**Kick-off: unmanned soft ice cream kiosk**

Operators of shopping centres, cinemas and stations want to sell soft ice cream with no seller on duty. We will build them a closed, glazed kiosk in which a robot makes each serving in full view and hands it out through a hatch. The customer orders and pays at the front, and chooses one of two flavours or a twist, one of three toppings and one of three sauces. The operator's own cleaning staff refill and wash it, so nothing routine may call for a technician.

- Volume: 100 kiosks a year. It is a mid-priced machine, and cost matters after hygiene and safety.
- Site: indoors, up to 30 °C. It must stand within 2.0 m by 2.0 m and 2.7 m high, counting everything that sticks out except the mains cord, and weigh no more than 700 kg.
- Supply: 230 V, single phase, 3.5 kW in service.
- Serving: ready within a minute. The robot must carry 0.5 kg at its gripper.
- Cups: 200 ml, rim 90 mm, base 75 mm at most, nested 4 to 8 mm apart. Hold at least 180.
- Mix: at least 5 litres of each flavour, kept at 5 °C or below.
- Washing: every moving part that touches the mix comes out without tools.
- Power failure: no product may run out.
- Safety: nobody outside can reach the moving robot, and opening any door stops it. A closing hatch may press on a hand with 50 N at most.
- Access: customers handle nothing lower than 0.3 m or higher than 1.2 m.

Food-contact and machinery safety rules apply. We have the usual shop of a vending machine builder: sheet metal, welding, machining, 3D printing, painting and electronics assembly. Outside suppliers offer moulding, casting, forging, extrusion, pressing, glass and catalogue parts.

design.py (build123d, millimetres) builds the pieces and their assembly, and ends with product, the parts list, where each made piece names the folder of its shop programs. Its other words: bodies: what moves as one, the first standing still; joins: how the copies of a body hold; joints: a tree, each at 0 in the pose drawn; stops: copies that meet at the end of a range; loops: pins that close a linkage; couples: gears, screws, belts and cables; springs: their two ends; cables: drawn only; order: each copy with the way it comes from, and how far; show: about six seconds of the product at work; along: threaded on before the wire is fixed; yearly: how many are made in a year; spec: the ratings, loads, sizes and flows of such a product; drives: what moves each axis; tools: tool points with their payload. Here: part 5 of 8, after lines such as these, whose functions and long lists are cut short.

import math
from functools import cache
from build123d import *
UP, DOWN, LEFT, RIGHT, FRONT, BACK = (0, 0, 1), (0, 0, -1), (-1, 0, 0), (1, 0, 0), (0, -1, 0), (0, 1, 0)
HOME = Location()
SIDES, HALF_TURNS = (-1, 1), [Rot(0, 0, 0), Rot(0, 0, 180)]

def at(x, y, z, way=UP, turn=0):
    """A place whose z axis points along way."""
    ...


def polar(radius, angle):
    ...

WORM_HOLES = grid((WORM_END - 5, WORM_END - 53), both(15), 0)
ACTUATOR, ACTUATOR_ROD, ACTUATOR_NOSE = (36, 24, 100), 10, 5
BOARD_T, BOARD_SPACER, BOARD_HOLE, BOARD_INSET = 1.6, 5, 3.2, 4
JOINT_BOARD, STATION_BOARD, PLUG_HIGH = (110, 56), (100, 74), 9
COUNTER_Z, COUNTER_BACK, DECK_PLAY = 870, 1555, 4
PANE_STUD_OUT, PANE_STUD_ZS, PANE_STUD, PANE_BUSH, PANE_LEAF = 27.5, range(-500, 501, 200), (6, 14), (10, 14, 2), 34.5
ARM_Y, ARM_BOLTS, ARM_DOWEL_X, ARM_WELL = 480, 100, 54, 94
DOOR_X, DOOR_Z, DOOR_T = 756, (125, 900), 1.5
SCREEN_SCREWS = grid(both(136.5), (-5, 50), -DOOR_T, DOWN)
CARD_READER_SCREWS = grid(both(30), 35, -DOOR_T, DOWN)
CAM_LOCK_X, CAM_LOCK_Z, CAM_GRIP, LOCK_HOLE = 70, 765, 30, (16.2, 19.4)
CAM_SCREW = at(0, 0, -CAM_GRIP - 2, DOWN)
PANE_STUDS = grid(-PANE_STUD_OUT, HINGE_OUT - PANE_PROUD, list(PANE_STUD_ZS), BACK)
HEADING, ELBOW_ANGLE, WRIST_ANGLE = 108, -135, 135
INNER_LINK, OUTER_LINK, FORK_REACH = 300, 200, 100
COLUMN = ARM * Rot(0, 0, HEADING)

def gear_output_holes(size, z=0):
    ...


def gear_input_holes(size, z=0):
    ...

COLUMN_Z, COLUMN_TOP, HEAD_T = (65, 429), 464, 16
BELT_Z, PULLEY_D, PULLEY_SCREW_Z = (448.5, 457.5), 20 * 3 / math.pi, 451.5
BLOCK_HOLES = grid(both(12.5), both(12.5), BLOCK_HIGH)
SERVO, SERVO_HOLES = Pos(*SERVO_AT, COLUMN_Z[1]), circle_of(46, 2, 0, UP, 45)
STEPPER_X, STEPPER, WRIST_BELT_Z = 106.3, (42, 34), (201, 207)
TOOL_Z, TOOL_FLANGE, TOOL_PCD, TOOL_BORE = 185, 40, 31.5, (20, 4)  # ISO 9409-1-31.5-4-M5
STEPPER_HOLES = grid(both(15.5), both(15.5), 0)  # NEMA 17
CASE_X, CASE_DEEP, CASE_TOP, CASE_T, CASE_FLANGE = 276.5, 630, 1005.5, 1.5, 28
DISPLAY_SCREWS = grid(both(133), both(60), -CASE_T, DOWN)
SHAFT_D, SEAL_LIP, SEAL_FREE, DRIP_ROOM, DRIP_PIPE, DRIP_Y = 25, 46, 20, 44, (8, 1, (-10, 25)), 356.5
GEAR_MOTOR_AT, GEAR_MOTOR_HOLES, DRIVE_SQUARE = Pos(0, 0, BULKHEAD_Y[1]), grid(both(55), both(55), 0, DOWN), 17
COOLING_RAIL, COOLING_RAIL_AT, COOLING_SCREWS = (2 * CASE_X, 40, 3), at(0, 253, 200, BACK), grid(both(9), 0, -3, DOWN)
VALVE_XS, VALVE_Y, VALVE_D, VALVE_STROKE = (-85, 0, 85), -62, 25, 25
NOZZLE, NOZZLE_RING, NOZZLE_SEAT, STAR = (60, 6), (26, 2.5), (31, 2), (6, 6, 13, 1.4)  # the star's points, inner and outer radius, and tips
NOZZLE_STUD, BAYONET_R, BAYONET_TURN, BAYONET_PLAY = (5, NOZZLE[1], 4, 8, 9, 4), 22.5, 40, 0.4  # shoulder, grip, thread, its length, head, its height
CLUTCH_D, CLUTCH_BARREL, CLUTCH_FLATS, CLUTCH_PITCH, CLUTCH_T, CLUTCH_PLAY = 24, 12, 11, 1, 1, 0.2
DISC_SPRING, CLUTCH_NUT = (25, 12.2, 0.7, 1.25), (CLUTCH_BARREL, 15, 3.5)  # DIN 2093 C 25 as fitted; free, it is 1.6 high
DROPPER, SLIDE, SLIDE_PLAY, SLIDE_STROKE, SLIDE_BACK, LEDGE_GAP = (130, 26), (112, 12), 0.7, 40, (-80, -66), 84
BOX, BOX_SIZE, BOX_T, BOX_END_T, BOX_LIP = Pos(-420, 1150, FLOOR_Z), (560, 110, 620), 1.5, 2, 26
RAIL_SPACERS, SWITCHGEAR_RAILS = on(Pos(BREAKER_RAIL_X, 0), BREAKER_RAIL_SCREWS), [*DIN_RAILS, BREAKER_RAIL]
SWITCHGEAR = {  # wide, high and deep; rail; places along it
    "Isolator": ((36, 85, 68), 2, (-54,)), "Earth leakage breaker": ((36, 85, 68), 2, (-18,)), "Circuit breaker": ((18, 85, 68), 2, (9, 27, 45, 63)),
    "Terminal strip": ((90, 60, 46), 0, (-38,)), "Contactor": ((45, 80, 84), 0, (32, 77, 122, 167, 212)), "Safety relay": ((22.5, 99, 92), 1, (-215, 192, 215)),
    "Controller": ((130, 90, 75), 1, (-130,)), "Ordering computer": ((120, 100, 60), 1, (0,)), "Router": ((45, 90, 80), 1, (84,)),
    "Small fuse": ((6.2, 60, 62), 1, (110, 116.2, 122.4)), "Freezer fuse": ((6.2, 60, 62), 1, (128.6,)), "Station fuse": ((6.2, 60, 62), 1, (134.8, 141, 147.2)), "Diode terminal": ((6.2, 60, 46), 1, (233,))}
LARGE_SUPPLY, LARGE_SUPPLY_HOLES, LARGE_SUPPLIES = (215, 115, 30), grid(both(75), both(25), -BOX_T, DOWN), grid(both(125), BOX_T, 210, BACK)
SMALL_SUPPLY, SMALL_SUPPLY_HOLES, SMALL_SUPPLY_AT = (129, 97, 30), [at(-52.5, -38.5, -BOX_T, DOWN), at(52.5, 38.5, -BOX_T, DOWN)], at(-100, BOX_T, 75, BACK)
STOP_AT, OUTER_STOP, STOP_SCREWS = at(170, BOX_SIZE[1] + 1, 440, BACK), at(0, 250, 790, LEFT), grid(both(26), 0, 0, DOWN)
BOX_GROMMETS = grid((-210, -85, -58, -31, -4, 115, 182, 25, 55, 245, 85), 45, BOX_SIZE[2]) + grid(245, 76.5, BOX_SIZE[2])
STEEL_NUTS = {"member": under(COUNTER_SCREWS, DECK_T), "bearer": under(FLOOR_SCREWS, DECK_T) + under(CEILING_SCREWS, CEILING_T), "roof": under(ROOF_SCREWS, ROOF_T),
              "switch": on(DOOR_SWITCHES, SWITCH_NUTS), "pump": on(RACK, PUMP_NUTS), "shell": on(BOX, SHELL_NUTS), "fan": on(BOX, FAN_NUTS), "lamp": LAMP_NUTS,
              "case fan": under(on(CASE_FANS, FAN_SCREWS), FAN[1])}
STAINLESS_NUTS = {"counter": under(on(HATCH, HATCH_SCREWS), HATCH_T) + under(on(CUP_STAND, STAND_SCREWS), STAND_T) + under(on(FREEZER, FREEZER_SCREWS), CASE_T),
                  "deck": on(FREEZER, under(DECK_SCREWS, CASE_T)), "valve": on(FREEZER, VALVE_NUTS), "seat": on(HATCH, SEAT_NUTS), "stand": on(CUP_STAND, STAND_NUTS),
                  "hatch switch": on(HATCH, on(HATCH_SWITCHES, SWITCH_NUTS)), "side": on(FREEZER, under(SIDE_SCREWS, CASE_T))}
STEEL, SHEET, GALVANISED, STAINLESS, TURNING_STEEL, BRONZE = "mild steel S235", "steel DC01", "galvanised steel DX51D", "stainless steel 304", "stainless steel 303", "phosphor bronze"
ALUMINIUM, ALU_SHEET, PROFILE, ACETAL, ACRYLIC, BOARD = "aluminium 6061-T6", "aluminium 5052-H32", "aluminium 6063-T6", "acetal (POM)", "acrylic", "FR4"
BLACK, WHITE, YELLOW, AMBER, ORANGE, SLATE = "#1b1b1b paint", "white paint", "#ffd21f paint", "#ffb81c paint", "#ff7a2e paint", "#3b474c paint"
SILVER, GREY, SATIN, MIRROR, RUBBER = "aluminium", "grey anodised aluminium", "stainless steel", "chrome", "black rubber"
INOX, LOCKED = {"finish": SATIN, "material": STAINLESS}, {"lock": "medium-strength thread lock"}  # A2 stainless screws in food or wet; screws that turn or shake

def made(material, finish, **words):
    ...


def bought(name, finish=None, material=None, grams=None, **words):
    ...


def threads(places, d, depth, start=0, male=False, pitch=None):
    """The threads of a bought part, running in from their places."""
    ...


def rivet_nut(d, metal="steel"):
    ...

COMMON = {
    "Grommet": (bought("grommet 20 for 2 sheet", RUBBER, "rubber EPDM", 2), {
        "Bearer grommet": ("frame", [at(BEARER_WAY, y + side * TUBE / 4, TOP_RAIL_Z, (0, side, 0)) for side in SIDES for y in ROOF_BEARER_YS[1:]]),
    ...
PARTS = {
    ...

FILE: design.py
    "Sign bolt": (4, "frame", bought("ISO4017 M8x55")),
    # Front door
    "Front door": (1, "front door", made(SHEET, BLACK)),
    "Door upright": (2, "front door", made(STEEL, BLACK)),
    "Door rail": (2, "front door", made(STEEL, BLACK)),
    "Lock rail": (1, "front door", made(STEEL, BLACK)),
    "Console": (1, "front door", made(SHEET, BLACK)),
    "Console cheek": (2, "front door", made(SHEET, BLACK)),
    "Front hinge pin leaf": (1, "frame", bought("weld-on piano hinge 720", BLACK, "steel", 230)),
    "Front hinge door leaf": (1, "front door", bought("weld-on piano hinge 720", BLACK, "steel", 220)),
    "Level door trim": (2, "front door", made(PROFILE, YELLOW)),
    "Upright door trim": (2, "front door", made(PROFILE, YELLOW)),
    "Touch screen": (1, "front door", bought("open-frame touch screen 12.1 inch 4:3, cover glass 280 x 210, 12 V 12 W", "#74cfc9 plastic", "glass", 1100, threads=threads(SCREEN_SCREWS, 3, 4.2, DOOR_T))),
    "Card reader": (1, "front door", bought("contactless card reader 12 V 3 W", "#a8a8a8 plastic", "ABS", 160, threads=threads(CARD_READER_SCREWS, 3, 8, DOOR_T))),
    "Coin acceptor": (1, "front door", bought("coin acceptor 12 V 4 W", "#b8b8b8 paint", "zinc", 450)),
    "Slot bezel": (1, "front door", made(ACETAL, "#ffc21f plastic")),
    "Square bezel": (1, "front door", made(ACETAL, "#ffc21f plastic")),
    "Receipt printer": (1, "front door", bought("kiosk receipt printer 58, 12 V 20 W", "black plastic", "ABS", 420)),
    "Code scanner": (1, "front door", bought("panel code scanner 12 V 2 W", "black plastic", "ABS", 180)),
    "Bolt lock": (1, "front door", bought("solenoid bolt lock 12 V 8 W", "zinc steel", "steel", 300)),
    "Lock bolt": (1, "bolt", bought("solenoid bolt lock 12 V 8 W", "stainless steel", "steel", 30)),
    "Door hub": (1, "front door", bought("powered USB and relay hub 12 V 2 W, six fused ports", "#202224 paint", "aluminium", 160)),
    "Lock rail rivet nut": (4, "front door", rivet_nut(4)),
    "Cash box": (1, "frame", bought("steel cash box with slot", "zinc steel", "steel", 1400)),
    # Rear doors
    "Rear door": (2, ("left door", "right door"), made(SHEET, BLACK)),
    "Rear door upright": (4, ("left door", "right door"), made(STEEL, BLACK)),
    "Rear door rail": (6, ("left door", "right door"), made(STEEL, BLACK)),
    "Door liner": (2, ("left door", "right door"), made(ALU_SHEET, WHITE)),
    "Insect screen": (2, ("left door", "right door"), bought("stainless insect gauze, mesh 1.2, in a self-adhesive frame 380 x 296", "black plastic", "PVC", 150)),
    "Cell filter": (2, ("left door", "right door"), bought("washable G3 filter mat in a self-adhesive holder 135 x 330", "white plastic", "PVC", 80)),
    "Rear hinge pin leaf": (2, "frame", bought("weld-on piano hinge 1800", BLACK, "steel", 570)),
    "Rear hinge door leaf": (2, ("left door", "right door"), bought("weld-on piano hinge 1800", BLACK, "steel", 550)),
    # Side doors, and the locks of side and rear doors
    "Side pane": (2, ("left window", "right window"), bought("tempered glass 1256 x 1102 x 6, drilled to drawing", "clear", "glass", 20760)),
    "Level side trim": (4, ("left window", "right window"), made(PROFILE, YELLOW)),
    "Upright side trim": (4, ("left window", "right window"), made(PROFILE, YELLOW)),
    "Side hinge pin leaf": (2, "frame", bought("weld-on piano hinge 1060, wide leaf with six welded studs M6", BLACK, "steel", 335)),
    "Side hinge door leaf": (2, ("left window", "right window"), bought("weld-on piano hinge 1060, wide leaf with six welded studs M6", BLACK, "steel", 540, threads=threads(PANE_STUDS, *PANE_STUD, -PANE_STUD[1], male=True))),
    "Pane bush": (12, ("left window", "right window"), bought("flanged nylon bush 6 x 10 x 5.5", "black plastic", "PA6", 0.6)),
    "Pane nut": (12, ("left window", "right window"), bought("DIN1587 M6") | INOX | LOCKED),
    "Lock plate": (2, ("left window", "right window"), made(STAINLESS, SATIN)),
    "Upright stop strip": (2, "frame", bought("self-adhesive rubber strip 10 x 4", RUBBER, "rubber EPDM", 50)),
    "Level stop strip": (2, "frame", bought("self-adhesive rubber strip 10 x 4", RUBBER, "rubber EPDM", 55)),
    "Door pad": (2, "frame", bought("self-adhesive rubber pad 22 x 30 x 4", RUBBER, "rubber EPDM", 3)),
    "Cam lock": (4, ("left door", "right door", "left window", "right window"), bought("cam lock 19 x 30", "#1b1b1b paint", "zinc", 35, threads=threads(HOME, 19, CAM_GRIP - 1, male=True, pitch=1))),
    "Lock plug": (4, ("left door cam", "right door cam", "left window cam", "right window cam"), bought("cam lock 19 x 30", "chrome", "zinc", 25, threads=threads(CAM_SCREW, 4, 10))),
    "Cam lock nut": (4, ("left door", "right door", "left window", "right window"), bought("lock nut M19 x 1", "zinc steel", "steel", 4, threads=threads(Pos(0, 0, 4), 19, 4, pitch=1))),
    "Cam tongue": (4, ("left door cam", "right door cam", "left window cam", "right window cam"), bought("straight tongue 45 for cam locks", "zinc steel", "steel", 14)),
    # Arm: base and A1
    "Arm foot": (1, "frame", made(ALUMINIUM, SILVER)),
    "Arm dowel": (2, "frame", bought("ISO2338 6x20")),
    "Arm bolt": (4, "frame", bought("ISO4762 M8x20") | LOCKED),
    "Base reducer housing": (1, "frame", bought("hollow strain wave reducer 17, 50:1, with crossed roller bearing", "steel", "steel", 560)),
    "Base reducer output": (1, "column", bought("hollow strain wave reducer 17, 50:1, with crossed roller bearing", "steel", "steel", 260, threads=threads(gear_output_holes(17), 3, 4.5))),
    "Base wave generator": (1, "base rotor", bought("hollow strain wave reducer 17, 50:1, with crossed roller bearing", "steel", "steel", 120, threads=threads(gear_input_holes(17), 3, 4.5))),
    "Base collar": (1, "frame", made(ALUMINIUM, GREY)),
    "Base seal": (1, "frame", bought("shaft seal 50 x 62 x 7", RUBBER, "rubber NBR", 12)),
    "Motor housing": (1, "frame", made(ALUMINIUM, SILVER)),
    "Base stator": (1, "frame", bought("frameless motor 60 x 10, 48 V 100 W 0.5 Nm", "copper", "steel", 150)),
    "Base magnet ring": (1, "base rotor", bought("frameless motor 60 x 10, 48 V 100 W 0.5 Nm", "steel", "steel", 40)),
    "Base hub": (1, "base rotor", made(ALUMINIUM, "aluminium")),
    "Base hub screw": (6, "base rotor", bought("ISO4762 M3x25") | LOCKED),
    "End cover": (1, "frame", made(ALU_SHEET, "aluminium")),
    "Base board": (1, "frame", made(BOARD, "green", folder="joint_board")),
    # Arm: column and A2
    "Neck": (1, "column", made(ALUMINIUM, GREY)),
    "Base guard tube": (1, "column", made(STAINLESS, SATIN)),
    "Column sole": (1, "column", made(ALUMINIUM, SILVER)),
    "Sole screw": (4, "column", bought("ISO4762 M5x16") | LOCKED),
    "Column": (1, "column", made(PROFILE, SILVER)),
    "Column head": (1, "column", made(ALUMINIUM, SILVER)),
    "Column head screw": (4, "column", bought("ISO4762 M4x20") | LOCKED),
    "Column cap": (1, "column", made("PA12", "#c9cbcd paint")),
    "Column cover": (1, "column", made(ALU_SHEET, ORANGE)),
    "Badge plate": (1, "column", made(STAINLESS, "#e8e8e8 paint")),
    "Cover strip": (1, "column", made(STAINLESS, SATIN)),
    "Lift rail": (1, "column", bought("miniature profile rail MGN15 x 360", "steel", "steel", 380)),
    "Lower buffer": (1, "column", bought("rubber buffer 12 x 19.5", RUBBER, "rubber NR", 3)),
    "Upper buffer": (1, "column", bought("rubber buffer 12 x 6.5", RUBBER, "rubber NR", 1)),
    "Lift servo": (1, "column", bought("servo motor 40, 48 V 100 W 0.32 Nm, with spring brake and absolute encoder", "black paint", "aluminium", 560, threads=threads(SERVO_HOLES, 4, 10))),
    "Lift servo rotor": (1, "lift rotor", bought("servo motor 40, 48 V 100 W 0.32 Nm, with spring brake and absolute encoder", "steel", "steel", 130)),
    "Servo pulley": (1, "lift rotor", bought("timing pulley HTD 3M, 20 teeth, bore 8", "aluminium", "aluminium", 7, threads=threads(at(PULLEY_D / 2, 0, PULLEY_SCREW_Z, RIGHT), 3, 7))),
    "Servo pulley screw": (1, "lift rotor", bought("ISO4026 M3x4") | LOCKED),
    "Screw pulley": (1, "ball screw", bought("timing pulley HTD 3M, 20 teeth, bore 6, without flanges", "aluminium", "aluminium", 8, threads=threads(at(PULLEY_D / 2, 0, PULLEY_SCREW_Z, RIGHT), 3, 7))),
    "Screw pulley screw": (1, "ball screw", bought("ISO4026 M3x5") | LOCKED),
    "Lift belt": (1, "column", bought("timing belt HTD 180-3M-9", RUBBER, "rubber CR", 4)),
    "Ball screw": (1, "ball screw", bought("ball screw 12 x 10 with flanged nut, ends machined", "steel", "steel", 320, threads=threads(Pos(0, 0, COLUMN_Z[1] + 18.5), 8, 5, male=True, pitch=1))),
    "Ball nut": (1, "carriage", bought("ball screw 12 x 10 with flanged nut, ends machined", "steel", "steel", 150)),
    "Screw lock nut": (1, "ball screw", bought("ISO4035 M8x1") | LOCKED),
    "Thrust bearing outer": (2, "column", bought("angular contact bearing 708, 8 x 22 x 7", "steel", "steel", 7)),
    "Thrust bearing inner": (2, "ball screw", bought("angular contact bearing 708, 8 x 22 x 7", "steel", "steel", 5)),
    "Bearing retainer": (1, "column", made(STAINLESS, SATIN)),
    "Foot bearing outer": (1, "column", bought("BEARING 688")),
    "Foot bearing inner": (1, "ball screw", bought("BEARING 688")),
    "Lift board": (1, "column", made(BOARD, "green", folder="joint_board")),
    "Lift board screw": (4, "column", bought("ISO7380 M3x12")),
    # Arm: carriage, inner link and A3
    "Rail block": (1, "carriage", bought("linear guide block MGN15H", "steel", "steel", 92, threads=threads(BLOCK_HOLES, 3, 4))),
    "Carriage": (1, "carriage", made(ALUMINIUM, SILVER)),
    "Inner link": (1, "carriage", made(ALUMINIUM, WHITE)),
    "Riser": (1, "carriage", made(ALUMINIUM, SILVER)),
    "Link lid": (1, "carriage", made(ALU_SHEET, SILVER)),
    "Elbow reducer housing": (1, "carriage", bought("hollow strain wave reducer 14, 50:1, with crossed roller bearing", "steel", "steel", 400)),
    "Elbow reducer output": (1, "forearm", bought("hollow strain wave reducer 14, 50:1, with crossed roller bearing", "steel", "steel", 180, threads=threads(gear_output_holes(14), 3, 4.5))),
    "Elbow wave generator": (1, "elbow rotor", bought("hollow strain wave reducer 14, 50:1, with crossed roller bearing", "steel", "steel", 80, threads=threads(gear_input_holes(14), 3, 4.5))),
    "Elbow flange screw": (8, "carriage", bought("ISO4762 M3x12") | LOCKED),
    "Elbow stator": (1, "carriage", bought("frameless motor 60 x 10, 48 V 100 W 0.5 Nm", "copper", "steel", 150)),
    "Elbow magnet ring": (1, "elbow rotor", bought("frameless motor 60 x 10, 48 V 100 W 0.5 Nm", "steel", "steel", 40)),
    "Elbow hub": (1, "elbow rotor", made(ALUMINIUM, "aluminium")),
    "Elbow hub screw": (6, "elbow rotor", bought("ISO4762 M3x8") | LOCKED),
    "Elbow board": (1, "carriage", made(BOARD, "green", folder="joint_board")),
    # Arm: outer link, A4 and fork
    "Outer link": (1, "forearm", made(ALUMINIUM, WHITE)),
    "Elbow guard tube": (1, "forearm", made(STAINLESS, SATIN)),
    "Outer cover": (1, "forearm", made(ALU_SHEET, WHITE)),
    "Outer cover screw": (5, "forearm", bought("ISO7380 M3x8") | INOX | LOCKED),
    "Stepper plate": (1, "forearm", made(ALU_SHEET, "aluminium")),
    "Wrist stepper": (1, "forearm", bought("NEMA stepper motor 17, 42 x 34, shaft 5 cut short, 48 V 15 W 0.26 Nm", "black paint", "steel", 180, threads=threads(STEPPER_HOLES, 3, 4.5))),
    "Wrist stepper rotor": (1, "wrist rotor", bought("NEMA stepper motor 17, 42 x 34, shaft 5 cut short, 48 V 15 W 0.26 Nm", "steel", "steel", 40)),
    "Stepper pulley": (1, "wrist rotor", bought("press-on timing pulley GT2, 16 teeth, bore 5", "aluminium", "aluminium", 2)),
    "Wrist belt": (1, "forearm", bought("timing belt GT2 270 x 6", RUBBER, "rubber CR", 2)),
    "Stepper driver": (1, "forearm", bought("closed-loop stepper driver 48 V 1.5 A, RS-485", "black plastic", "PC", 18)),
    "Stepper driver screw": (2, "forearm", bought("ISO7380 M3x16")),
    "Wrist encoder screw": (2, "forearm", bought("ISO7380 M3x30")),
    "Wrist bearing outer": (2, "forearm", bought("BEARING 6801")),
    "Wrist plug": (1, "forearm", bought("blanking plug 21", "white rubber", "silicone", 1)),
    "Wrist bearing inner": (2, "wrist", bought("BEARING 6801")),
    "Wrist spindle": (1, "wrist", made(TURNING_STEEL, SATIN)),
    "Wrist pulley": (1, "wrist", bought("timing pulley GT2, 64 teeth, bore 12, without flanges, hub turned to drawing", "aluminium", "aluminium", 32, threads=threads(at(20, 0, sum(WRIST_BELT_Z) / 2, RIGHT), 3, 14))),
    "Wrist pulley screw": (1, "wrist", bought("ISO4026 M3x10") | LOCKED),
    "Spindle spacer": (1, "wrist", bought("bearing spacer 12 x 15 x 16", "stainless steel", "steel", 7)),
    "Spindle washer": (1, "wrist", bought("large washer M5", "stainless steel", "steel", 1.5)),
    "Spindle screw": (1, "wrist", bought("ISO7380 M5x10") | LOCKED),
    "Wrist seal": (1, "wrist", bought("V-ring seal 40", "white rubber", "silicone", 3)),
    "Fork": (1, "wrist", made(STAINLESS, SATIN)),
    "Tool pin": (1, "wrist", bought("ISO2338 5x10") | INOX),
    "Fork screw": (4, "wrist", bought("ISO7380 M5x12") | INOX | LOCKED),
    # Freezer
    "Freezer front": (1, "frame", made(STAINLESS, SATIN)),
    "Freezer side": (2, "frame", made(STAINLESS, SATIN)),
    "Freezer deck": (1, "frame", made(STAINLESS, SATIN)),
    "Freezer back": (1, "frame", made(STAINLESS, SATIN)),
    "Header": (1, "frame", made(STAINLESS, SATIN)),
    "Freezer display": (1, "frame", bought("freezer controller with display, 24 V 5 W", "#0c0c0c plastic", "PC", 520, threads=threads(DISPLAY_SCREWS, 3, 4.2, CASE_T))),
    "Temperature probe": (4, "frame", bought("NTC temperature sensor 10k in a copper pocket 6 x 20", "copper", "copper", 4)),
    "Boss plate": (1, "frame", made(STAINLESS, SATIN)),
    "Head stud": (4, "frame", bought("ROD M8x50") | INOX),
    "Hand nut": (4, "frame", bought("DIN466 M8") | INOX),
    "Motor bulkhead": (1, "frame", made(STAINLESS, SATIN)),
    "Freezing cylinder": (2, "frame", made(STAINLESS, SATIN)),
    "Cylinder end": (2, "frame", made(STAINLESS, SATIN)),
    "Beater seal": (2, ("beater 1", "beater 2"), bought(f"slip-on bellows seal {SHAFT_D} x {SEAL_LIP}, {SEAL_FREE} long free, 10 N/mm, food grade", RUBBER, "rubber EPDM", 10)),
    "Evaporator coil": (4, "frame", made("copper", "copper")),
    "Cylinder insulation": (4, "frame", bought("foam pipe insulation half shell 120 x 15", "black foam", "foam", 55)),
    "Feed tube": (2, "frame", made(STAINLESS, SATIN)),
    "Hopper": (2, "frame", made(STAINLESS, SATIN)),
    "Agitator": (2, "frame", bought("weld-in hopper agitator with magnetic coupling and gear motor 24 V 6 W, 60 rpm, 0.3 Nm, with speed signal", SATIN, STAINLESS, 380)),
    "Impeller": (2, ("agitator 1", "agitator 2"), bought("weld-in hopper agitator with magnetic coupling and gear motor 24 V 6 W, 60 rpm, 0.3 Nm, with speed signal", "white plastic", "PP", 55)),
    "Hopper cooler": (2, "frame", made("copper", "copper")),
    "Hopper jacket": (2, "frame", bought("two-part polyurethane foam, 40 kg/m3", "#e0d8b0 foam", "foam", 230)),
    "Level probe": (2, "frame", bought("weld-in conductive level sensor 12 x 52, food grade", SATIN, STAINLESS, 30)),
    "Drip pipe": (2, "frame", made(STAINLESS, SATIN)),
    "Cooling rail": (1, "frame", made(STAINLESS, SATIN)),
    "Cooling valve": (4, "frame", bought("refrigerant solenoid valve 6, normally closed, 24 V 8 W", "brass", "brass", 230, threads=threads(COOLING_SCREWS, 4, 7, COOLING_RAIL[2]))),
    "Pressure regulator": (1, "frame", bought("evaporator pressure regulator 10, set to -4 C", "brass", "brass", 330, threads=threads(COOLING_SCREWS, 4, 7, COOLING_RAIL[2]))),
    "Load sensor": (2, "frame", bought("potted true-power sensor for a motor of 230 V 10 A, isolated signal 4 to 20 mA", "black plastic", "PC", 150, threads=threads(COOLING_SCREWS, 4, 7, COOLING_RAIL[2]))),
    "Cooling screw": (14, "frame", bought("ISO7380 M4x8") | INOX),
    "Air tube": (2, "frame", made(ACETAL, "white plastic")),
    "Hopper lid": (2, "frame", made("HDPE", "black plastic")),
    "Lid knob": (2, "frame", bought("mushroom knob 30, M5", "black plastic", "bakelite", 12, threads=threads(at(0, 0, 0, DOWN), 5, 12))),
    "Beater motor": (2, "frame", bought("worm gear motor 230 V 750 W, 7.5:1, 187 rpm, square socket 17, with thermal cut-out", "#5a6c7d paint", "aluminium", 12200, threads=threads(GEAR_MOTOR_HOLES, 6, 14))),
    "Beater drive": (2, ("beater 1", "beater 2"), bought("worm gear motor 230 V 750 W, 7.5:1, 187 rpm, square socket 17, with thermal cut-out", "steel", "steel", 1200)),
    "Beater motor bolt": (8, "frame", bought("ISO4762 M6x16") | LOCKED),
    "Beater shaft": (2, ("beater 1", "beater 2"), made(STAINLESS, SATIN)),
    "Beater disc": (4, ("beater 1", "beater 2"), made(STAINLESS, SATIN)),
    "Beater bar": (4, ("beater 1", "beater 2"), made(STAINLESS, SATIN)),
    "Beater helix": (4, ("beater 1", "beater 2"), made(STAINLESS, SATIN)),
    "Scraper": (4, ("beater 1", "beater 2"), made(ACETAL, "white plastic")),
    "Pusher": (2, ("beater 1", "beater 2"), made(ACETAL, "white plastic")),
    "Pusher pin": (4, ("beater 1", "beater 2"), bought("ISO2338 6x30") | INOX),
    "Baffle rod": (2, "frame", made(STAINLESS, SATIN)),
    "Baffle key": (2, "frame", made(STAINLESS, SATIN)),
    "Baffle ring": (2, "frame", bought("ORING 8.5x2", RUBBER, "rubber EPDM", 0.1)),
    "Freezer head": (1, "frame", made(ACETAL, "#484848 plastic")),
    "Head ring": (2, "frame", bought("ORING 106x4", RUBBER, "rubber EPDM", 5)),
    "Nozzle": (3, "frame", made(ACETAL, "#707070 plastic")),
    "Nozzle ring": (3, "frame", bought("ORING 26x2.5", "white rubber", "silicone", 0.5)),
    "Nozzle screw": (6, "frame", bought("shoulder screw 5 x 6, M4, stainless", SATIN, STAINLESS, 3.4, threads=threads(HOME, 4, NOZZLE_STUD[3], NOZZLE[1], male=True))),
    "Piston": (3, ("valve 1", "valve 2", "valve 3"), made(ACETAL, "#2b2b2b plastic")),
    "Piston ring": (6, ("valve 1", "valve 2", "valve 3"), bought("ORING 20.5x2.5", RUBBER, "rubber EPDM", 0.5)),
    "Handle pin": (3, ("valve 1", "valve 2", "valve 3"), bought("knurled pin 5 x 24, stainless", SATIN, STAINLESS, 3.7)),
    "Draw rod": (3, ("valve 1", "valve 2", "valve 3"), bought("ISO4017 M6x130") | INOX),
    "Spring seat": (3, ("valve 1", "valve 2", "valve 3"), bought("wide washer 6.4 x 25 x 1.5", SATIN, STAINLESS, 5.4)),
    "Valve spring": (3, "frame", made("spring steel", "zinc steel")),
    "Clevis": (3, "frame", made(ALUMINIUM, GREY)),
    "Clevis screw": (3, "frame", bought("ISO7380 M5x20") | INOX),
    "Pivot rod": (1, "frame", made(STAINLESS, SATIN)),
    "Draw handle": (3, ("handle 1", "handle 2", "handle 3"), made(ALUMINIUM, GREY)),
    "Valve bracket": (1, "frame", made(STAINLESS, SATIN)),
    "Valve actuator": (3, "frame", bought("linear actuator 24 V 20 W, stroke 25, 200 N, with position feedback, back-drives under 20 N", "aluminium", "aluminium", 190)),
    "Valve actuator rod": (3, ("valve 1", "valve 2", "valve 3"), bought("linear actuator 24 V 20 W, stroke 25, 200 N, with position feedback, back-drives under 20 N", "stainless steel", "steel", 30, threads=threads(Pos(0, 0, VALVE_STROKE + ACTUATOR_NOSE), 6, 14))),
    "Valve board": (1, "frame", made(BOARD, "green", folder="station_board")),
    "Drip tray": (1, "frame", made(STAINLESS, SATIN)),
    "Tray end": (2, "frame", made(STAINLESS, SATIN)),
    "Tray drain": (1, "frame", made(STAINLESS, SATIN)),
    "Grate": (1, "frame", made(STAINLESS, SATIN)),
    "Waste bottle": (1, "frame", bought("HDPE bottle 5 l", "white plastic", "HDPE", 200)),
    "Waste cap": (1, "frame", bought("bottle cap 50 with level sensor, 24 V", "grey plastic", "PP", 30)),
    "Condensing unit": (1, "frame", bought("refrigeration condensing unit R449A with blowing fan, drier, accumulator and pressure switches, 230 V 1100 W, cooling 1450 W at -20 C", "black paint", "steel", 32000)),
    "Condenser bolt": (4, "frame", bought("ISO4017 M8x16") | LOCKED),
    "Condenser rivet nut": (4, "frame", rivet_nut(8)),
    "Air collar": (1, "frame", bought("self-adhesive foam strip 20 x 82", "black foam", "foam", 60)),
    # Hatch
    "Hatch side": (2, "frame", made(STAINLESS, MIRROR)),
    "Hatch end": (2, "frame", made(STAINLESS, MIRROR)),
    "Hatch roof": (1, "frame", made(STAINLESS, MIRROR)),
    "Hatch floor": (1, "frame", made(STAINLESS, SATIN)),
    "Panel guide": (4, "frame", made(STAINLESS, SATIN)),
    "Hatch panel": (2, ("hatch door", "shutter"), made(ACETAL, "white plastic")),
    "Rack": (2, ("hatch door", "shutter"), made(ACETAL, "white plastic")),
    "Rack screw": (8, ("hatch door", "shutter"), bought("ISO4762 M3x16")),
    "Hatch motor": (2, "frame", bought("worm gear motor 24 V 15 W, 100 rpm, 0.65 Nm, self-locking, with encoder", "zinc steel", "zinc", 330, threads=threads(WORM_HOLES, 4, 8))),
    "Hatch motor shaft": (2, ("door pinion", "shutter pinion"), bought("worm gear motor 24 V 15 W, 100 rpm, 0.65 Nm, self-locking, with encoder", "steel", "steel", 30)),
    "Pinion": (2, ("door pinion", "shutter pinion"), made(TURNING_STEEL, SATIN)),
    "Clutch hub": (2, ("door pinion", "shutter pinion"), made(TURNING_STEEL, SATIN)),
    "Clutch washer": (2, ("door pinion", "shutter pinion"), bought("oiled sintered bronze thrust washer 12.2 x 24 x 1", "bronze", "bronze", 2.3)),
    "Clutch plate": (2, ("door pinion", "shutter pinion"), made(BRONZE, "bronze")),
    "Clutch spring": (2, ("door pinion", "shutter pinion"), bought("disc spring DIN 2093 C 25 x 12.2 x 0.7, free height 1.6, stainless", SATIN, "stainless spring steel 301", 2)),
    "Clutch nut": (2, ("door pinion", "shutter pinion"), bought("thin nut M12 x 1, 15 across flats, stainless", SATIN, STAINLESS, 2.3, threads=threads(Pos(0, 0, CLUTCH_NUT[2]), *CLUTCH_NUT[::2], pitch=CLUTCH_PITCH)) | LOCKED),
    "Drive bracket": (1, "frame", made(STAINLESS, SATIN)),
    "Cup seat": (1, "frame", made(ACETAL, "white plastic")),
    "Roof lug": (2, "frame", made(STAINLESS, SATIN)),
    "Panel flag": (2, ("hatch door", "shutter"), made("stainless steel 430", SATIN)),
    "Flag screw": (4, ("hatch door", "shutter"), bought("ISO7380 M3x8") | INOX),
    "Hatch switch": (2, "frame", bought("inductive safety switch, two channels, 24 V", "#f0c000 plastic", "PBT", 70)),
    "Hatch switch screw": (4, "frame", bought("ISO4762 M4x25") | INOX),
    "Safety edge": (1, "frame", bought("self-adhesive safety edge switch 20 x 20 x 245, 24 V, trips at 25 N, 10 of overtravel", RUBBER, "rubber EPDM", 60)),
    "Drip pan": (1, "frame", bought("gastronorm pan 1/3, 40 deep", "white plastic", "PP", 170)),
    "Tunnel half": (2, "frame", made(SHEET, AMBER)),
    "Hatch frame": (1, "frame", made(ACRYLIC, "#ffb81c plastic")),
    # Cup magazines
    "Cup stand": (1, "frame", made(ALU_SHEET, WHITE)),
    "Stand wall": (2, "frame", made(ALU_SHEET, WHITE)),
    "Dropper": (3, "frame", made(ACETAL, "white plastic")),
    "Cup slide": (3, ("cup slide 1", "cup slide 2", "cup slide 3"), made("PA12", "white plastic")),
    "Cup actuator": (3, "frame", bought("linear actuator 24 V 12 W, stroke 40, 60 N, with position feedback", "aluminium", "aluminium", 170)),
    "Cup actuator rod": (3, ("cup slide 1", "cup slide 2", "cup slide 3"), bought("linear actuator 24 V 12 W, stroke 40, 60 N, with position feedback", "stainless steel", "steel", 35, threads=threads(Pos(0, 0, SLIDE_STROKE + ACTUATOR_NOSE), 6, 14))),
    "Slide washer": (3, ("cup slide 1", "cup slide 2", "cup slide 3"), bought("large washer M6", "stainless steel", "steel", 2.8)),
    "Slide screw": (3, ("cup slide 1", "cup slide 2", "cup slide 3"), bought("ISO4762 M6x20") | INOX | LOCKED),
    "Cup tube": (3, "frame", made(ACRYLIC, "clear")),
    "Tube flange": (3, "frame", made(ACRYLIC, "clear")),
    "Dropper screw": (12, "frame", bought("ISO4762 M4x45") | INOX),
    "Cup board": (1, "frame", made(BOARD, "green", folder="station_board")),
    # Toppings
    "Topping shelf": (1, "frame", made(STAINLESS, SATIN)),
    "Hanger": (4, "frame", made(PROFILE, "aluminium")),
    "Canister trough": (3, "frame", made(ACRYLIC, "clear")),
    "Canister end": (6, "frame", made(ACRYLIC, "clear")),
    "Canister stud": (6, "frame", bought("ROD M4x25") | INOX),
    "Canister nut": (6, "frame", bought("DIN466 M4") | INOX),
    "Canister lid": (3, "frame", made(ACRYLIC, "clear")),
    "Lid plug": (3, "frame", made(ACRYLIC, "clear")),
    "Auger hood": (3, "frame", made(ACRYLIC, "clear")),
    "Chute screw": (3, "frame", bought("knurled thumb screw M4 x 12, nylon", "white plastic", "PA6", 1, threads=threads(HOME, 4, 12, male=True))),
    "Topping": (3, "frame", bought("chopped nuts and biscuit", "#c8935a plastic", "food", 1100, prop=True)),
    "Auger motor": (3, "frame", bought("worm gear motor 24 V 15 W, 100 rpm, 0.65 Nm, self-locking, with encoder", "zinc steel", "zinc", 330, threads=threads(WORM_HOLES, 4, 8))),
    "Auger motor shaft": (3, ("auger 1", "auger 2", "auger 3"), bought("worm gear motor 24 V 15 W, 100 rpm, 0.65 Nm, self-locking, with encoder", "steel", "steel", 30)),
    "Auger hub": (3, ("auger 1", "auger 2", "auger 3"), made(STAINLESS, SATIN)),
    "Auger": (3, ("auger 1", "auger 2", "auger 3"), made(STAINLESS, SATIN)),
    "Chute elbow": (3, "frame", made(ACRYLIC, "clear")),
    "Chute": (3, "frame", made(ACRYLIC, "clear")),
    "Outlet": (3, "frame", made(ACRYLIC, "white plastic")),
    "Topping board": (1, "frame", made(BOARD, "green", folder="station_board")),
    # Sauces
    "Sauce spout": (3, "frame", made(STAINLESS, "blackened steel")),
    "Spout flange": (3, "frame", made(STAINLESS, "blackened steel")),
    "Spout nut": (3, "frame", bought("ISO4035 M16x1.5") | INOX),
    "Hose union": (3, "frame", bought("push-in union 10 to 8, food grade", "grey plastic", ACETAL, 7)),
    "Pump rack": (1, "frame", made(ALU_SHEET, "aluminium")),
    "Sauce pump": (3, "frame", bought("peristaltic pump 24 V 12 W, 300 ml/min", "white plastic", "PC", 320)),
    "Pump screw": (6, "frame", bought("ISO7380 M4x12") | LOCKED),
    "Sauce bottle": (3, "frame", bought("HDPE bottle 2 l", "white plastic", "HDPE", 90)),
    "Bottle bung": (3, "frame", bought("silicone bung 36 with a port for 8 hose and a vent filter, food grade", "white rubber", "silicone", 24)),
    "Rack board": (2, "frame", made(BOARD, "green", folder="station_board")),
    # Electrics
    "Box shell": (1, "frame", made(GALVANISED, "zinc steel")),
    "Box bottom": (1, "frame", made(GALVANISED, "zinc steel")),
    "Box top": (1, "frame", made(GALVANISED, "zinc steel")),
    "Box cover": (1, "frame", made(GALVANISED, "zinc steel")),
    "Mounting rail": (2, "frame", bought("DIN rail 35 x 7.5 x 480", "zinc steel", "steel", 160)),
    "Breaker rail": (1, "frame", bought("DIN rail 35 x 7.5 x 144", "zinc steel", "steel", 48)),
    "Breaker rail spacer": (2, "frame", bought("spacer 4.3 x 10 x 35", "zinc steel", "steel", 17)),
    "Breaker rail screw": (2, "frame", bought("ISO4762 M4x50")),
    "Isolator": (1, "frame", bought("two-pole isolator 230 V 32 A, 3 mm gap", "#c0281e plastic", "PC", 180)),
    "Earth leakage breaker": (1, "frame", bought("two-pole residual current circuit breaker with overload trip (RCBO) 230 V C25 30 mA", "#dddddd plastic", "PC", 210)),
    "Circuit breaker": (4, "frame", bought("circuit breaker (fuse) 230 V C10", "#dddddd plastic", "PC", 110)),
    "Terminal strip": (1, "frame", bought("three-level terminal blocks 32 A, 16 ways with earth", "#8d9296 plastic", "PC", 170)),
    "Contactor": (5, "frame", bought("four-pole contactor 12 A, coil 24 V 3 W, mirror contact", "#55595c plastic", "PC", 340)),
    "Safety relay": (3, "frame", bought("two-channel safety relay 24 V 2 W", "#f0c000 plastic", "PC", 190)),
    "Controller": (1, "frame", bought("programmable controller 24 V 10 W, 32 points, RS-485", "#44484c plastic", "PC", 520)),
    "Ordering computer": (1, "frame", bought("rail computer 12 V 15 W", "#202224 plastic", "PC", 620)),
    "Router": (1, "frame", bought("4G router 12 V 5 W", "#202224 plastic", "PC", 180)),
    "Small fuse": (3, "frame", bought("fuse terminal with fuse 5 x 20, F 2 A", "#202224 plastic", "PA6", 18)),
    "Freezer fuse": (1, "frame", bought("fuse terminal with fuse 5 x 20, F 3.15 A", "#202224 plastic", "PA6", 18)),
    "Station fuse": (3, "frame", bought("fuse terminal with fuse 5 x 20, F 5 A", "#202224 plastic", "PA6", 18)),
    "Diode terminal": (1, "frame", bought("terminal block with diode 3 A", "#8d9296 plastic", "PA6", 12)),
    "Arm supply": (1, "frame", bought("enclosed power supply 230 V to 48 V 350 W", "aluminium", "aluminium", 760, threads=threads(LARGE_SUPPLY_HOLES, 4, 6, BOX_T))),
    "Station supply": (1, "frame", bought("enclosed power supply 230 V to 24 V 350 W", "aluminium", "aluminium", 760, threads=threads(LARGE_SUPPLY_HOLES, 4, 6, BOX_T))),
    "Large supply screw": (8, "frame", bought("ISO7380 M4x6")),
    "Computer supply": (1, "frame", bought("enclosed power supply 230 V to 12 V 100 W", "aluminium", "aluminium", 340, threads=threads(SMALL_SUPPLY_HOLES, 3, 6, BOX_T))),
    "Earth stud": (1, "frame", bought("ISO7380 M4x12")),
    "Earth washer": (1, "frame", bought("toothed lock washer M4", "zinc steel", "steel", 0.1)),
    "Earth weld stud": (7, ("frame", "frame", "frame", "frame", "front door", "left door", "right door"), bought("earthing weld stud M5 x 12, flange 12, stainless", SATIN, STAINLESS, 2, threads=threads(Pos(0, 0, 12), 5, 11, male=True))),
    "Bond washer": (7, ("frame", "frame", "frame", "frame", "front door", "left door", "right door"), bought("toothed lock washer M5", "zinc steel", "steel", 0.2)),
    "Bond nut": (7, ("frame", "frame", "frame", "frame", "front door", "left door", "right door"), bought("ISO4032 M5")),
    "Stop button": (2, "frame", bought("emergency stop station, two break contacts, 24 V", "#c0281e plastic", "PC", 150, threads=threads(STOP_SCREWS, 4, 8))),
    "Door switch": (6, "frame", bought("inductive safety switch, two channels, 24 V", "#f0c000 plastic", "PBT", 70)),
    "Mains gland": (1, "frame", bought("cable gland M20 x 1.5 with strain relief", "grey plastic", "PA6", 9, threads=threads(HOME, 20, 10, male=True, pitch=1.5))),
    "Gland nut": (1, "frame", bought("gland lock nut M20 x 1.5", "grey plastic", "PA6", 2, threads=threads(Pos(0, 0, 5), 20, 5, pitch=1.5))),
    "Mains plug": (1, "frame", bought("mains plug IEC 60309, 230 V 32 A, with earth", "#1f5fbf plastic", "PA6", 220)),
    "Cable sleeve": (6, ("column", "carriage", "frame", "frame", "frame", "frame"), bought("rubber cable sleeve 8 x 10", RUBBER, "rubber EPDM", 0.5)),
}


# ---------------------------------------------------------------- how it holds together, moves and is put together
def seats(name):
    return [place for _, places in COMMON[name][1].values() for place in places]


USES = {}
for name, (piece, uses) in COMMON.items():
    each = [(use, body if isinstance(body, str) else body[k * len(body) // len(places)]) for use, (body, places) in uses.items() for k in range(len(places))]
    PARTS[name] = (len(each), [body for _, body in each], piece)
    for k, (use, _) in enumerate(each):
        USES.setdefault(use, []).append(f"{name}-{k + 1}")


def copies(*names):
    """The copies of the pieces or uses named, alone or in lists; a copy's own name stands for itself."""
    return [copy for name in names for copy in (copies(*name) if isinstance(name, list) else [f"{name}-{k + 1}" for k in range(PARTS[name][0])] if name in PARTS else USES.get(name, [name]))]


def nuts(seat):
    """The rivet nuts that sit there."""
    name, table = ("Rivet nut", STEEL_NUTS) if seat in STEEL_NUTS else ("Stainless rivet nut", STAINLESS_NUTS)
    return [copy for copy, key in zip(copies(name), [key for key in table for _ in table[key]]) if key == seat]


def share(k, count, *names):
    """The copies that belong to the k-th of count like units."""
    return [copy for name in names for every in [copies(name)] for copy in every[len(every) * k // count:len(every) * (k + 1) // count]]


def join(kind, these, *those):
    """Joins each of these to its own share of each of those."""
    pairs = []
    for a, b in ((copies(these), copies(other)) for other in those):
        count = max(len(a), len(b))
        pairs += [[a[k * len(a) // count], b[k * len(b) // count], kind] for k in range(count)]
    return pairs


def point(frame, *xyz):
    return [round(v, 3) for v in (frame * Pos(*xyz)).position]


def toward(frame, way=UP):
    return [round(v, 5) for v in (frame * Pos(*way)).position - frame.position]


def put(what, way=None, travel=40):
    return {"put": copies(what)} | ({"from": list(way), "travel": travel} if way else {})


def along(what, *path):
    return {"put": copies(what), "path": [list(move) for move in path]}


def aside(name, *steps):
    return {"group": name, "steps": list(steps)}


def sides(*names, travel=100, inward=False):
    """The left copies from the left and the right ones from the right."""
    return [put(share(k, 2, name), (-side if inward else side, 0, 0), travel) for name in names for k, side in enumerate(SIDES)]


def board_on(name, way):
    first = put(f"{name} standoff", [-v for v in way], 15) if f"{name} standoff" in USES else put(f"{name} board spacer", way, 15)
    return [first, put(f"{name} board", way, 15), put(f"{name} board screw", way, 15)]


def bond(k, way):
    return [put(f"Bond washer-{k}", way, 15), put(f"Bond nut-{k}", way, 15)]


def lock_on(k, out):
    """A cam lock from outside; its nut and tongue from the rear of the cell, or from the door's inner side."""
    way = [[-120 * v for v in out], *[(0, 400, 0)] * (out != BACK)]
    return [put(share(k, 4, "Cam lock", "Lock plug"), out), *[along(share(k, 4, name), *way) for name in ("Cam lock nut", "Cam tongue", "Tongue screw")]]


def hinge(name, parent, frame, way=UP, **words):
    return {"name": name, "type": "hinge", "on": parent, "moves": words.pop("moves", name), "at": point(frame, 0, 0, 0), "axis": toward(frame, way), **words}


def slide(name, parent, frame, way, travel, **words):
    return hinge(name, parent, frame, way, **words) | {"type": "slide", "range": list(travel)}


def drive(joint, fixed, moving, rated, peak, speed, brake=False):
    return {"joint": joint, "by": [fixed, moving], "rated": rated, "peak": peak, "speed": speed, "brake": brake}


def run(*corners, frame=HOME, body="frame", r=30):
    """A cable's way round these corners, bent with the radius r."""
    points = [Vector(point(frame, *c)) for c in corners]
    legs = [b - a for a, b in zip(points, points[1:])]
    way = [(points[0], legs[0])]
    for corner, a, b in zip(points[1:], legs, legs[1:]):
        cut = min(r * math.tan(math.radians(a.get_angle(b)) / 2), 0.49 * a.length, 0.49 * b.length)
        way += [(corner - a.normalized() * cut, a), (corner + b.normalized() * cut, b)]
    return [[body, [round(v, 2) for v in p], [round(v, 4) for v in t.normalized()]] for p, t in (*way, (points[-1], legs[-1]))]


def cable(d, *runs, finish="black rubber"):
    return {"d": d, "finish": finish, "through": [p for part in runs for p in part]}


def off(board, plug, lift=14):
    """The first two corners of a cable that leaves a board's plug."""
    x, y = plug
    return [tuple(point(board, x, y, BOARD_SPACER + BOARD_T + PLUG_HIGH + z)) for z in (0, lift)]


def into(board, plug, lift=14):
    return off(board, plug, lift)[::-1]


def terminal(name, side, shift=0, k=0, y=25):
    """A terminal of a unit on the rails, on its top (side 1) or its underside, in the box."""
    (_, high, _), row, xs = SWITCHGEAR[name]
    rail = SWITCHGEAR_RAILS[row].position
    return rail.X + xs[k] + shift, rail.Y - BOX_T + y, rail.Z + side * (high / 2 - 1)


def outlet(supply, size, shift):
    return tuple(point(supply, size[0] / 2 - 8, -shift, 19))


def link(a, b, level, lane=None, low=None):
    """Wires in the box from a to b, across at a level; with a lane, down it to a low level in front of the supplies."""
    middle = [(b[0], b[1], level)] if lane is None else [(lane, 45, level), (lane, 45, low), (b[0], 45, low), (b[0], 45, b[2])]
    return cable(5, run(a, (a[0], a[1], level), *middle, b, frame=BOX, r=15))


def from_box(start, grommet, shift, level, *corners, lead=(), r=30):
    """From a terminal through a grommet of the box, and on at that level under the counter."""
    x, y, z = point(BOX * BOX_GROMMETS[grommet], shift, 0, 0)
    return run(*(point(BOX, *p) for p in (*lead, start)), point(BOX, *start[:2], 565), (x, y, z - 35), (x, y, level),
               *((x if cx is None else cx, y if cy is None else cy, level if cz is None else cz) for cx, cy, cz in corners), r=r)


def from_fuse(name, k, *way):
    """From a fuse, up in front of the terminal strip, and out of the box."""
    x, y, z = terminal(name, 1, k=k, y=40)
    return from_box((x - 150, 75, 450), *way, lead=[(x, y, z), (x, y, 430)])

def fuse_wire(name, k, side, shift):
    """From the terminal strip to a fuse's inlet underneath (side -1), or to its outlet on top."""
    a, b = terminal("Terminal strip", -1, shift, y=40 if side > 0 else 18), terminal(name, side, k=k, y=40 if side > 0 else 18)
    lane = [(178, 434), (178, 305), (b[0], 305)] if side < 0 else [(b[0], 434)]
    return cable(3, run(a, *((x, a[1], z) for x, z in ((a[0], 434), *lane)), b, frame=BOX, r=12))


def from_edge_relay(y, *corners):
    """From the third safety relay out of the box, and forward to the pump rack."""
    start, out = terminal("Safety relay", 1, k=2, y=y), BOX_GROMMETS[11].position.X
    inside = [point(BOX, *p) for p in (start, (start[0], y, 435), (out, y, 435), (out, y, 665))]
    return run(*inside, (y - 225, 1100, 818), (y - 225, 1100, 700), (y - 225, 480, 700), (y - 225, 480, 400), *corners, r=14)


def reach(x, y, heading, z):
    """The arm's joints with the fork's middle at x, y and z, pointing along heading."""
    back = polar(FORK_REACH, heading)
    u, v = x - back[0], y - back[1] - ARM_Y
    elbow = -math.degrees(math.acos((u * u + v * v - INNER_LINK ** 2 - OUTER_LINK ** 2) / (2 * INNER_LINK * OUTER_LINK)))
    tip = polar(OUTER_LINK, elbow)
    base = (math.degrees(math.atan2(v, u) - math.atan2(tip[1], INNER_LINK + tip[0])) + 90) % 360 - 90
    wrist = (heading - base - elbow + 180) % 360 - 180
    return {"A1": round(base - HEADING, 1), "A2": z - COUNTER_Z - TOOL_Z, "A3": round(elbow - ELBOW_ANGLE, 1), "A4": round(wrist - WRIST_ANGLE, 1)}


BODIES = {"frame": []}
for name, (count, body, _) in PARTS.items():
    for k, owner in enumerate([body] if isinstance(body, str) else body):
        BODIES.setdefault(owner, []).extend(share(k, 1 if isinstance(body, str) else len(body), name))
BODIES["frame"] = []

AHEAD, BEHIND = toward(COLUMN, RIGHT), toward(COLUMN, LEFT)
RAIL_UNITS, LOCKED_DOORS = list(SWITCHGEAR), ("left door", "right door", "left window", "right window")
BOTH_SKINS = ["Left skin", "Side skin"]

JOINS = [
    # The plinths' sawn ends are welded all round, and the seams ground flush and rounded before coating
    *join("weld", "Front post", "Front plinth", "Side plinth", "Top side rail", "Top front rail", "Side rail", "Fascia", *copies("Front rail")),
    *join("weld", "Side plinth", "Rear plinth", "Rear post", "Bearer-1", "Bearer-2", "Castor plate", BOTH_SKINS),
    *join("weld", "Castor plate", ["Rear plinth", "Front plinth"] * 2), *join("weld", "Trimmer", *copies("Bearer")[4:]), *join("weld", "Lid tray", "Roof lid"), *join("press", "Roof lid nut", "Roof lid"),
    *join("weld", "Top side rail", "Top rear rail", "Rear post", *copies("Bearer")[2:], BOTH_SKINS, "Jamb"), *join("weld", "Top front rail", "Crush sleeve"),
    *join("weld", "Side rail", "Rear post", BOTH_SKINS, "Jamb", "Latch post", *copies("Cross member")), *join("weld", "Side sill", "Jamb", BOTH_SKINS),
    *join("weld", "Glazing bar", "Front rail-2", "Front rail-3"),
    *join("weld", "Shut post", "Side rail", "Top side rail", "Shut rail"), *join("weld", "Shut rail", "Jamb"),
    *join("weld", "Arm plate", "Cross member-1", "Cross member-2"),
    *join("weld", "Corner filler", BOTH_SKINS, "Fascia"),
    *join("weld", "Lock keeper", "Front post-1"), *join("weld", "Cam keeper", "Cross member-4"),
    # Glass, trims and liners are bonded, and the side panes bedded on their hinges and under their locks, with an elastic adhesive, whose line of 0.5 is not drawn
    *join("glue", "Rear liner", "Rear post"), *join("glue", "Kick plate", BOTH_SKINS), *join("glue", "Front pane", "Front rail-2", "Front rail-3", "Glazing bar", "Window arch", "Window sill"),
    *join("glue", "Side pane", "Side hinge door leaf", "Level side trim", copies("Upright side trim")[1::2], "Lock plate"), *join("glue", "Side hinge door leaf", copies("Upright side trim")[::2]),
    *join("weld", "Side hinge pin leaf", BOTH_SKINS), *join("glue", ["Door pad", "Upright stop strip", "Level stop strip"], ["Latch post", "Shut post", "Shut rail"]),
    *join("weld", "Sign face", "Sign sole", *copies("Sign spacer")), *join("glue", "Sign band", "Sign face"),
    *join("weld", "Front door", "Door upright", "Door rail", "Lock rail", "Console", "Console cheek", "Front hinge door leaf"),
    *join("weld", "Console", "Console cheek"), *join("weld", "Front hinge pin leaf", "Fascia"),
    *join("glue", "Front door", "Level door trim", "Upright door trim"),
    *join("weld", "Rear door", "Rear door upright", "Rear door rail", "Rear hinge door leaf"),
    *join("weld", "Rear hinge pin leaf", "Rear post"), *join("glue", "Door liner", "Rear door upright", "Cell filter"), *join("glue", "Insect screen", "Rear door"),
    *join("rests", "Cash box", "Floor"), *join("rests", "Waste bottle", "Floor"), *join("rests", "Waste cap", "Waste bottle"), *join("rests", "Sauce bottle", "Floor"), *join("press", "Bottle bung", "Sauce bottle"),
    # rivet nuts, standoffs and earth studs
    *join("crimp", nuts("member"), ["Cross member-1", "Cross member-3", "Cross member-4"] * 2), *join("crimp", nuts("bearer"), copies("Bearer")[:2] * 2 + copies("Bearer")[2:] * 5),
    *join("crimp", nuts("roof"), ["Top side rail", "Top rear rail"]), *join("crimp", nuts("switch"), [*["Floor"] * 3, "Latch post", "Trimmer-2"]), *join("crimp", "Floor", "Floor rivet nut", "Condenser rivet nut"),
    *join("crimp", nuts("counter") + nuts("case fan"), "Counter"), *join("crimp", "Lock rail rivet nut", "Lock rail"), *join("crimp", nuts("deck"), ["Header", "Freezer back"] * 2),
    *join("crimp", nuts("valve"), "Valve bracket"), *join("crimp", nuts("seat") + nuts("hatch switch"), "Drive bracket"), *join("crimp", nuts("stand"), "Cup stand"), *join("crimp", nuts("pump"), "Pump rack"),
    *join("crimp", nuts("side"), "Freezer front"), *join("crimp", nuts("shell"), "Box shell"), *join("crimp", nuts("fan"), "Box top"), *join("crimp", nuts("lamp"), "Ceiling"),
    *join("press", "Base standoff", "End cover"), *join("press", "Valve standoff", "Freezer front"), *join("press", "Cup standoff", "Cup stand"), *join("press", "Topping standoff", "Ceiling"),
    *join("press", "Rack standoff", "Pump rack"), *join("weld", "Earth weld stud", ["Front post-2", "Rear post", "Freezer front", "Front door", "Rear door"]),
    # arm
    *join("press", "Arm dowel", "Arm plate"), *join("press", "Base seal", "Base collar"), *join("glue", "Base stator", "Motor housing"),
    *join("glue", "Base hub", "Base magnet ring", "Base encoder ring"), *join("glue", "Base guard tube", "Neck"),
    *join("press", "Cable sleeve", ["Column", "Inner link", "End cover", *["Ceiling"] * 3]),
    *join("glue", "Badge plate", "Column cover"), *join("glue", "Lower buffer", "Column sole"), *join("glue", "Upper buffer", "Column head"),
    *join("press", "Foot bearing outer", "Column sole"), *join("press", "Link dowel", "Inner link"), *join("press", "Riser dowel", "Riser"), *join("glue", "Elbow stator", "Inner link"),
    *join("glue", "Elbow hub", "Elbow magnet ring", "Elbow encoder ring"), *join("glue", "Elbow guard tube", "Outer link"),
    *join("press", "Stepper pulley", "Wrist stepper rotor"), *join("press", "Outer link", "Wrist bearing outer", "Wrist plug"),
    *join("press", "Wrist spindle", "Tool pin", "Wrist seal", "Wrist bearing inner"), *join("glue", "Wrist encoder ring", "Wrist pulley"),
    # freezer
    *join("weld", "Freezer front", "Freezer side", "Boss plate", "Valve bracket", "Freezer deck"),
    *join("weld", "Freezer side", "Freezer deck", "Motor bulkhead", "Cooling rail"),
    *join("weld", "Freezing cylinder", "Boss plate", "Cylinder end", "Feed tube"), *join("weld", "Cylinder end", "Motor bulkhead", "Drip pipe"),
    *join("weld", "Hopper", "Agitator", "Feed tube", "Level probe", "Freezer deck"), *join("solder", "Hopper cooler", "Hopper"), *join("solder", "Evaporator coil", "Freezing cylinder"),
    *join("glue", "Cylinder insulation", "Evaporator coil"), *join("press", "Beater seal", "Beater shaft"), *join("glue", "Air collar", "Condensing unit"),
    *join("glue", "Hopper jacket", "Hopper"), *join("solder", "Temperature probe", ["Hopper", "Freezing cylinder"]),
    *join("rests", "Air tube", "Hopper"), *join("rests", "Hopper lid", "Freezer deck"),
    *join("weld", "Beater bar", ["Beater disc-1", "Beater disc-3"], ["Beater disc-2", "Beater disc-4"], "Beater helix"),
    *join("weld", "Beater shaft", ["Beater disc-2", "Beater disc-4"]), *join("press", "Pusher pin", ["Beater disc-1", "Beater disc-3"]), *join("snap", "Scraper", "Beater bar"),
    *join("press", "Piston", "Handle pin"), *join("weld", "Baffle rod", "Baffle key"),
    *join("weld", "Drip tray", "Tray end", "Tray drain"), *join("rests", "Drip tray", "Counter"), *join("rests", "Grate", "Drip tray"),
    # stations
    *join("weld", "Hatch side", "Hatch end-1", "Hatch end-2", "Hatch floor", "Panel guide", "Roof lug"), *join("glue", "Safety edge", "Tunnel half-2"), *join("rests", "Drip pan", "Floor"), *join("press", "Panel stop pin", "Panel guide"),
    *join("weld", "Tunnel half-1", "Tunnel half-2"), *join("glue", "Tunnel half", "Hatch end-2", "Hatch frame"),
    *join("glue", "Hatch frame", "Window sill"), *join("weld", "Cup stand", "Stand wall"), *join("glue", "Cup tube", "Tube flange"),
    *join("glue", "Canister trough", "Canister end", "Auger hood"), *join("glue", "Chute elbow", copies("Canister end")[::2]), *join("glue", "Lid plug", "Canister lid"), *join("glue", "Outlet", "Chute"),
    *join("rests", "Canister lid", "Canister trough"), *join("rests", "Topping", "Canister trough"), *join("weld", "Auger", "Auger hub"),
    *join("weld", "Sauce spout", "Spout flange"), *join("press", "Hose union", "Sauce spout"),  # the union grips by its collet and seals by its O-ring
    *join("weld", "Box shell", "Box bottom", "Box top"), *join("snap", RAIL_UNITS[:3], "Breaker rail"), *join("snap", RAIL_UNITS[3:5], "Mounting rail-1"), *join("snap", RAIL_UNITS[5:], "Mounting rail-2"),
]
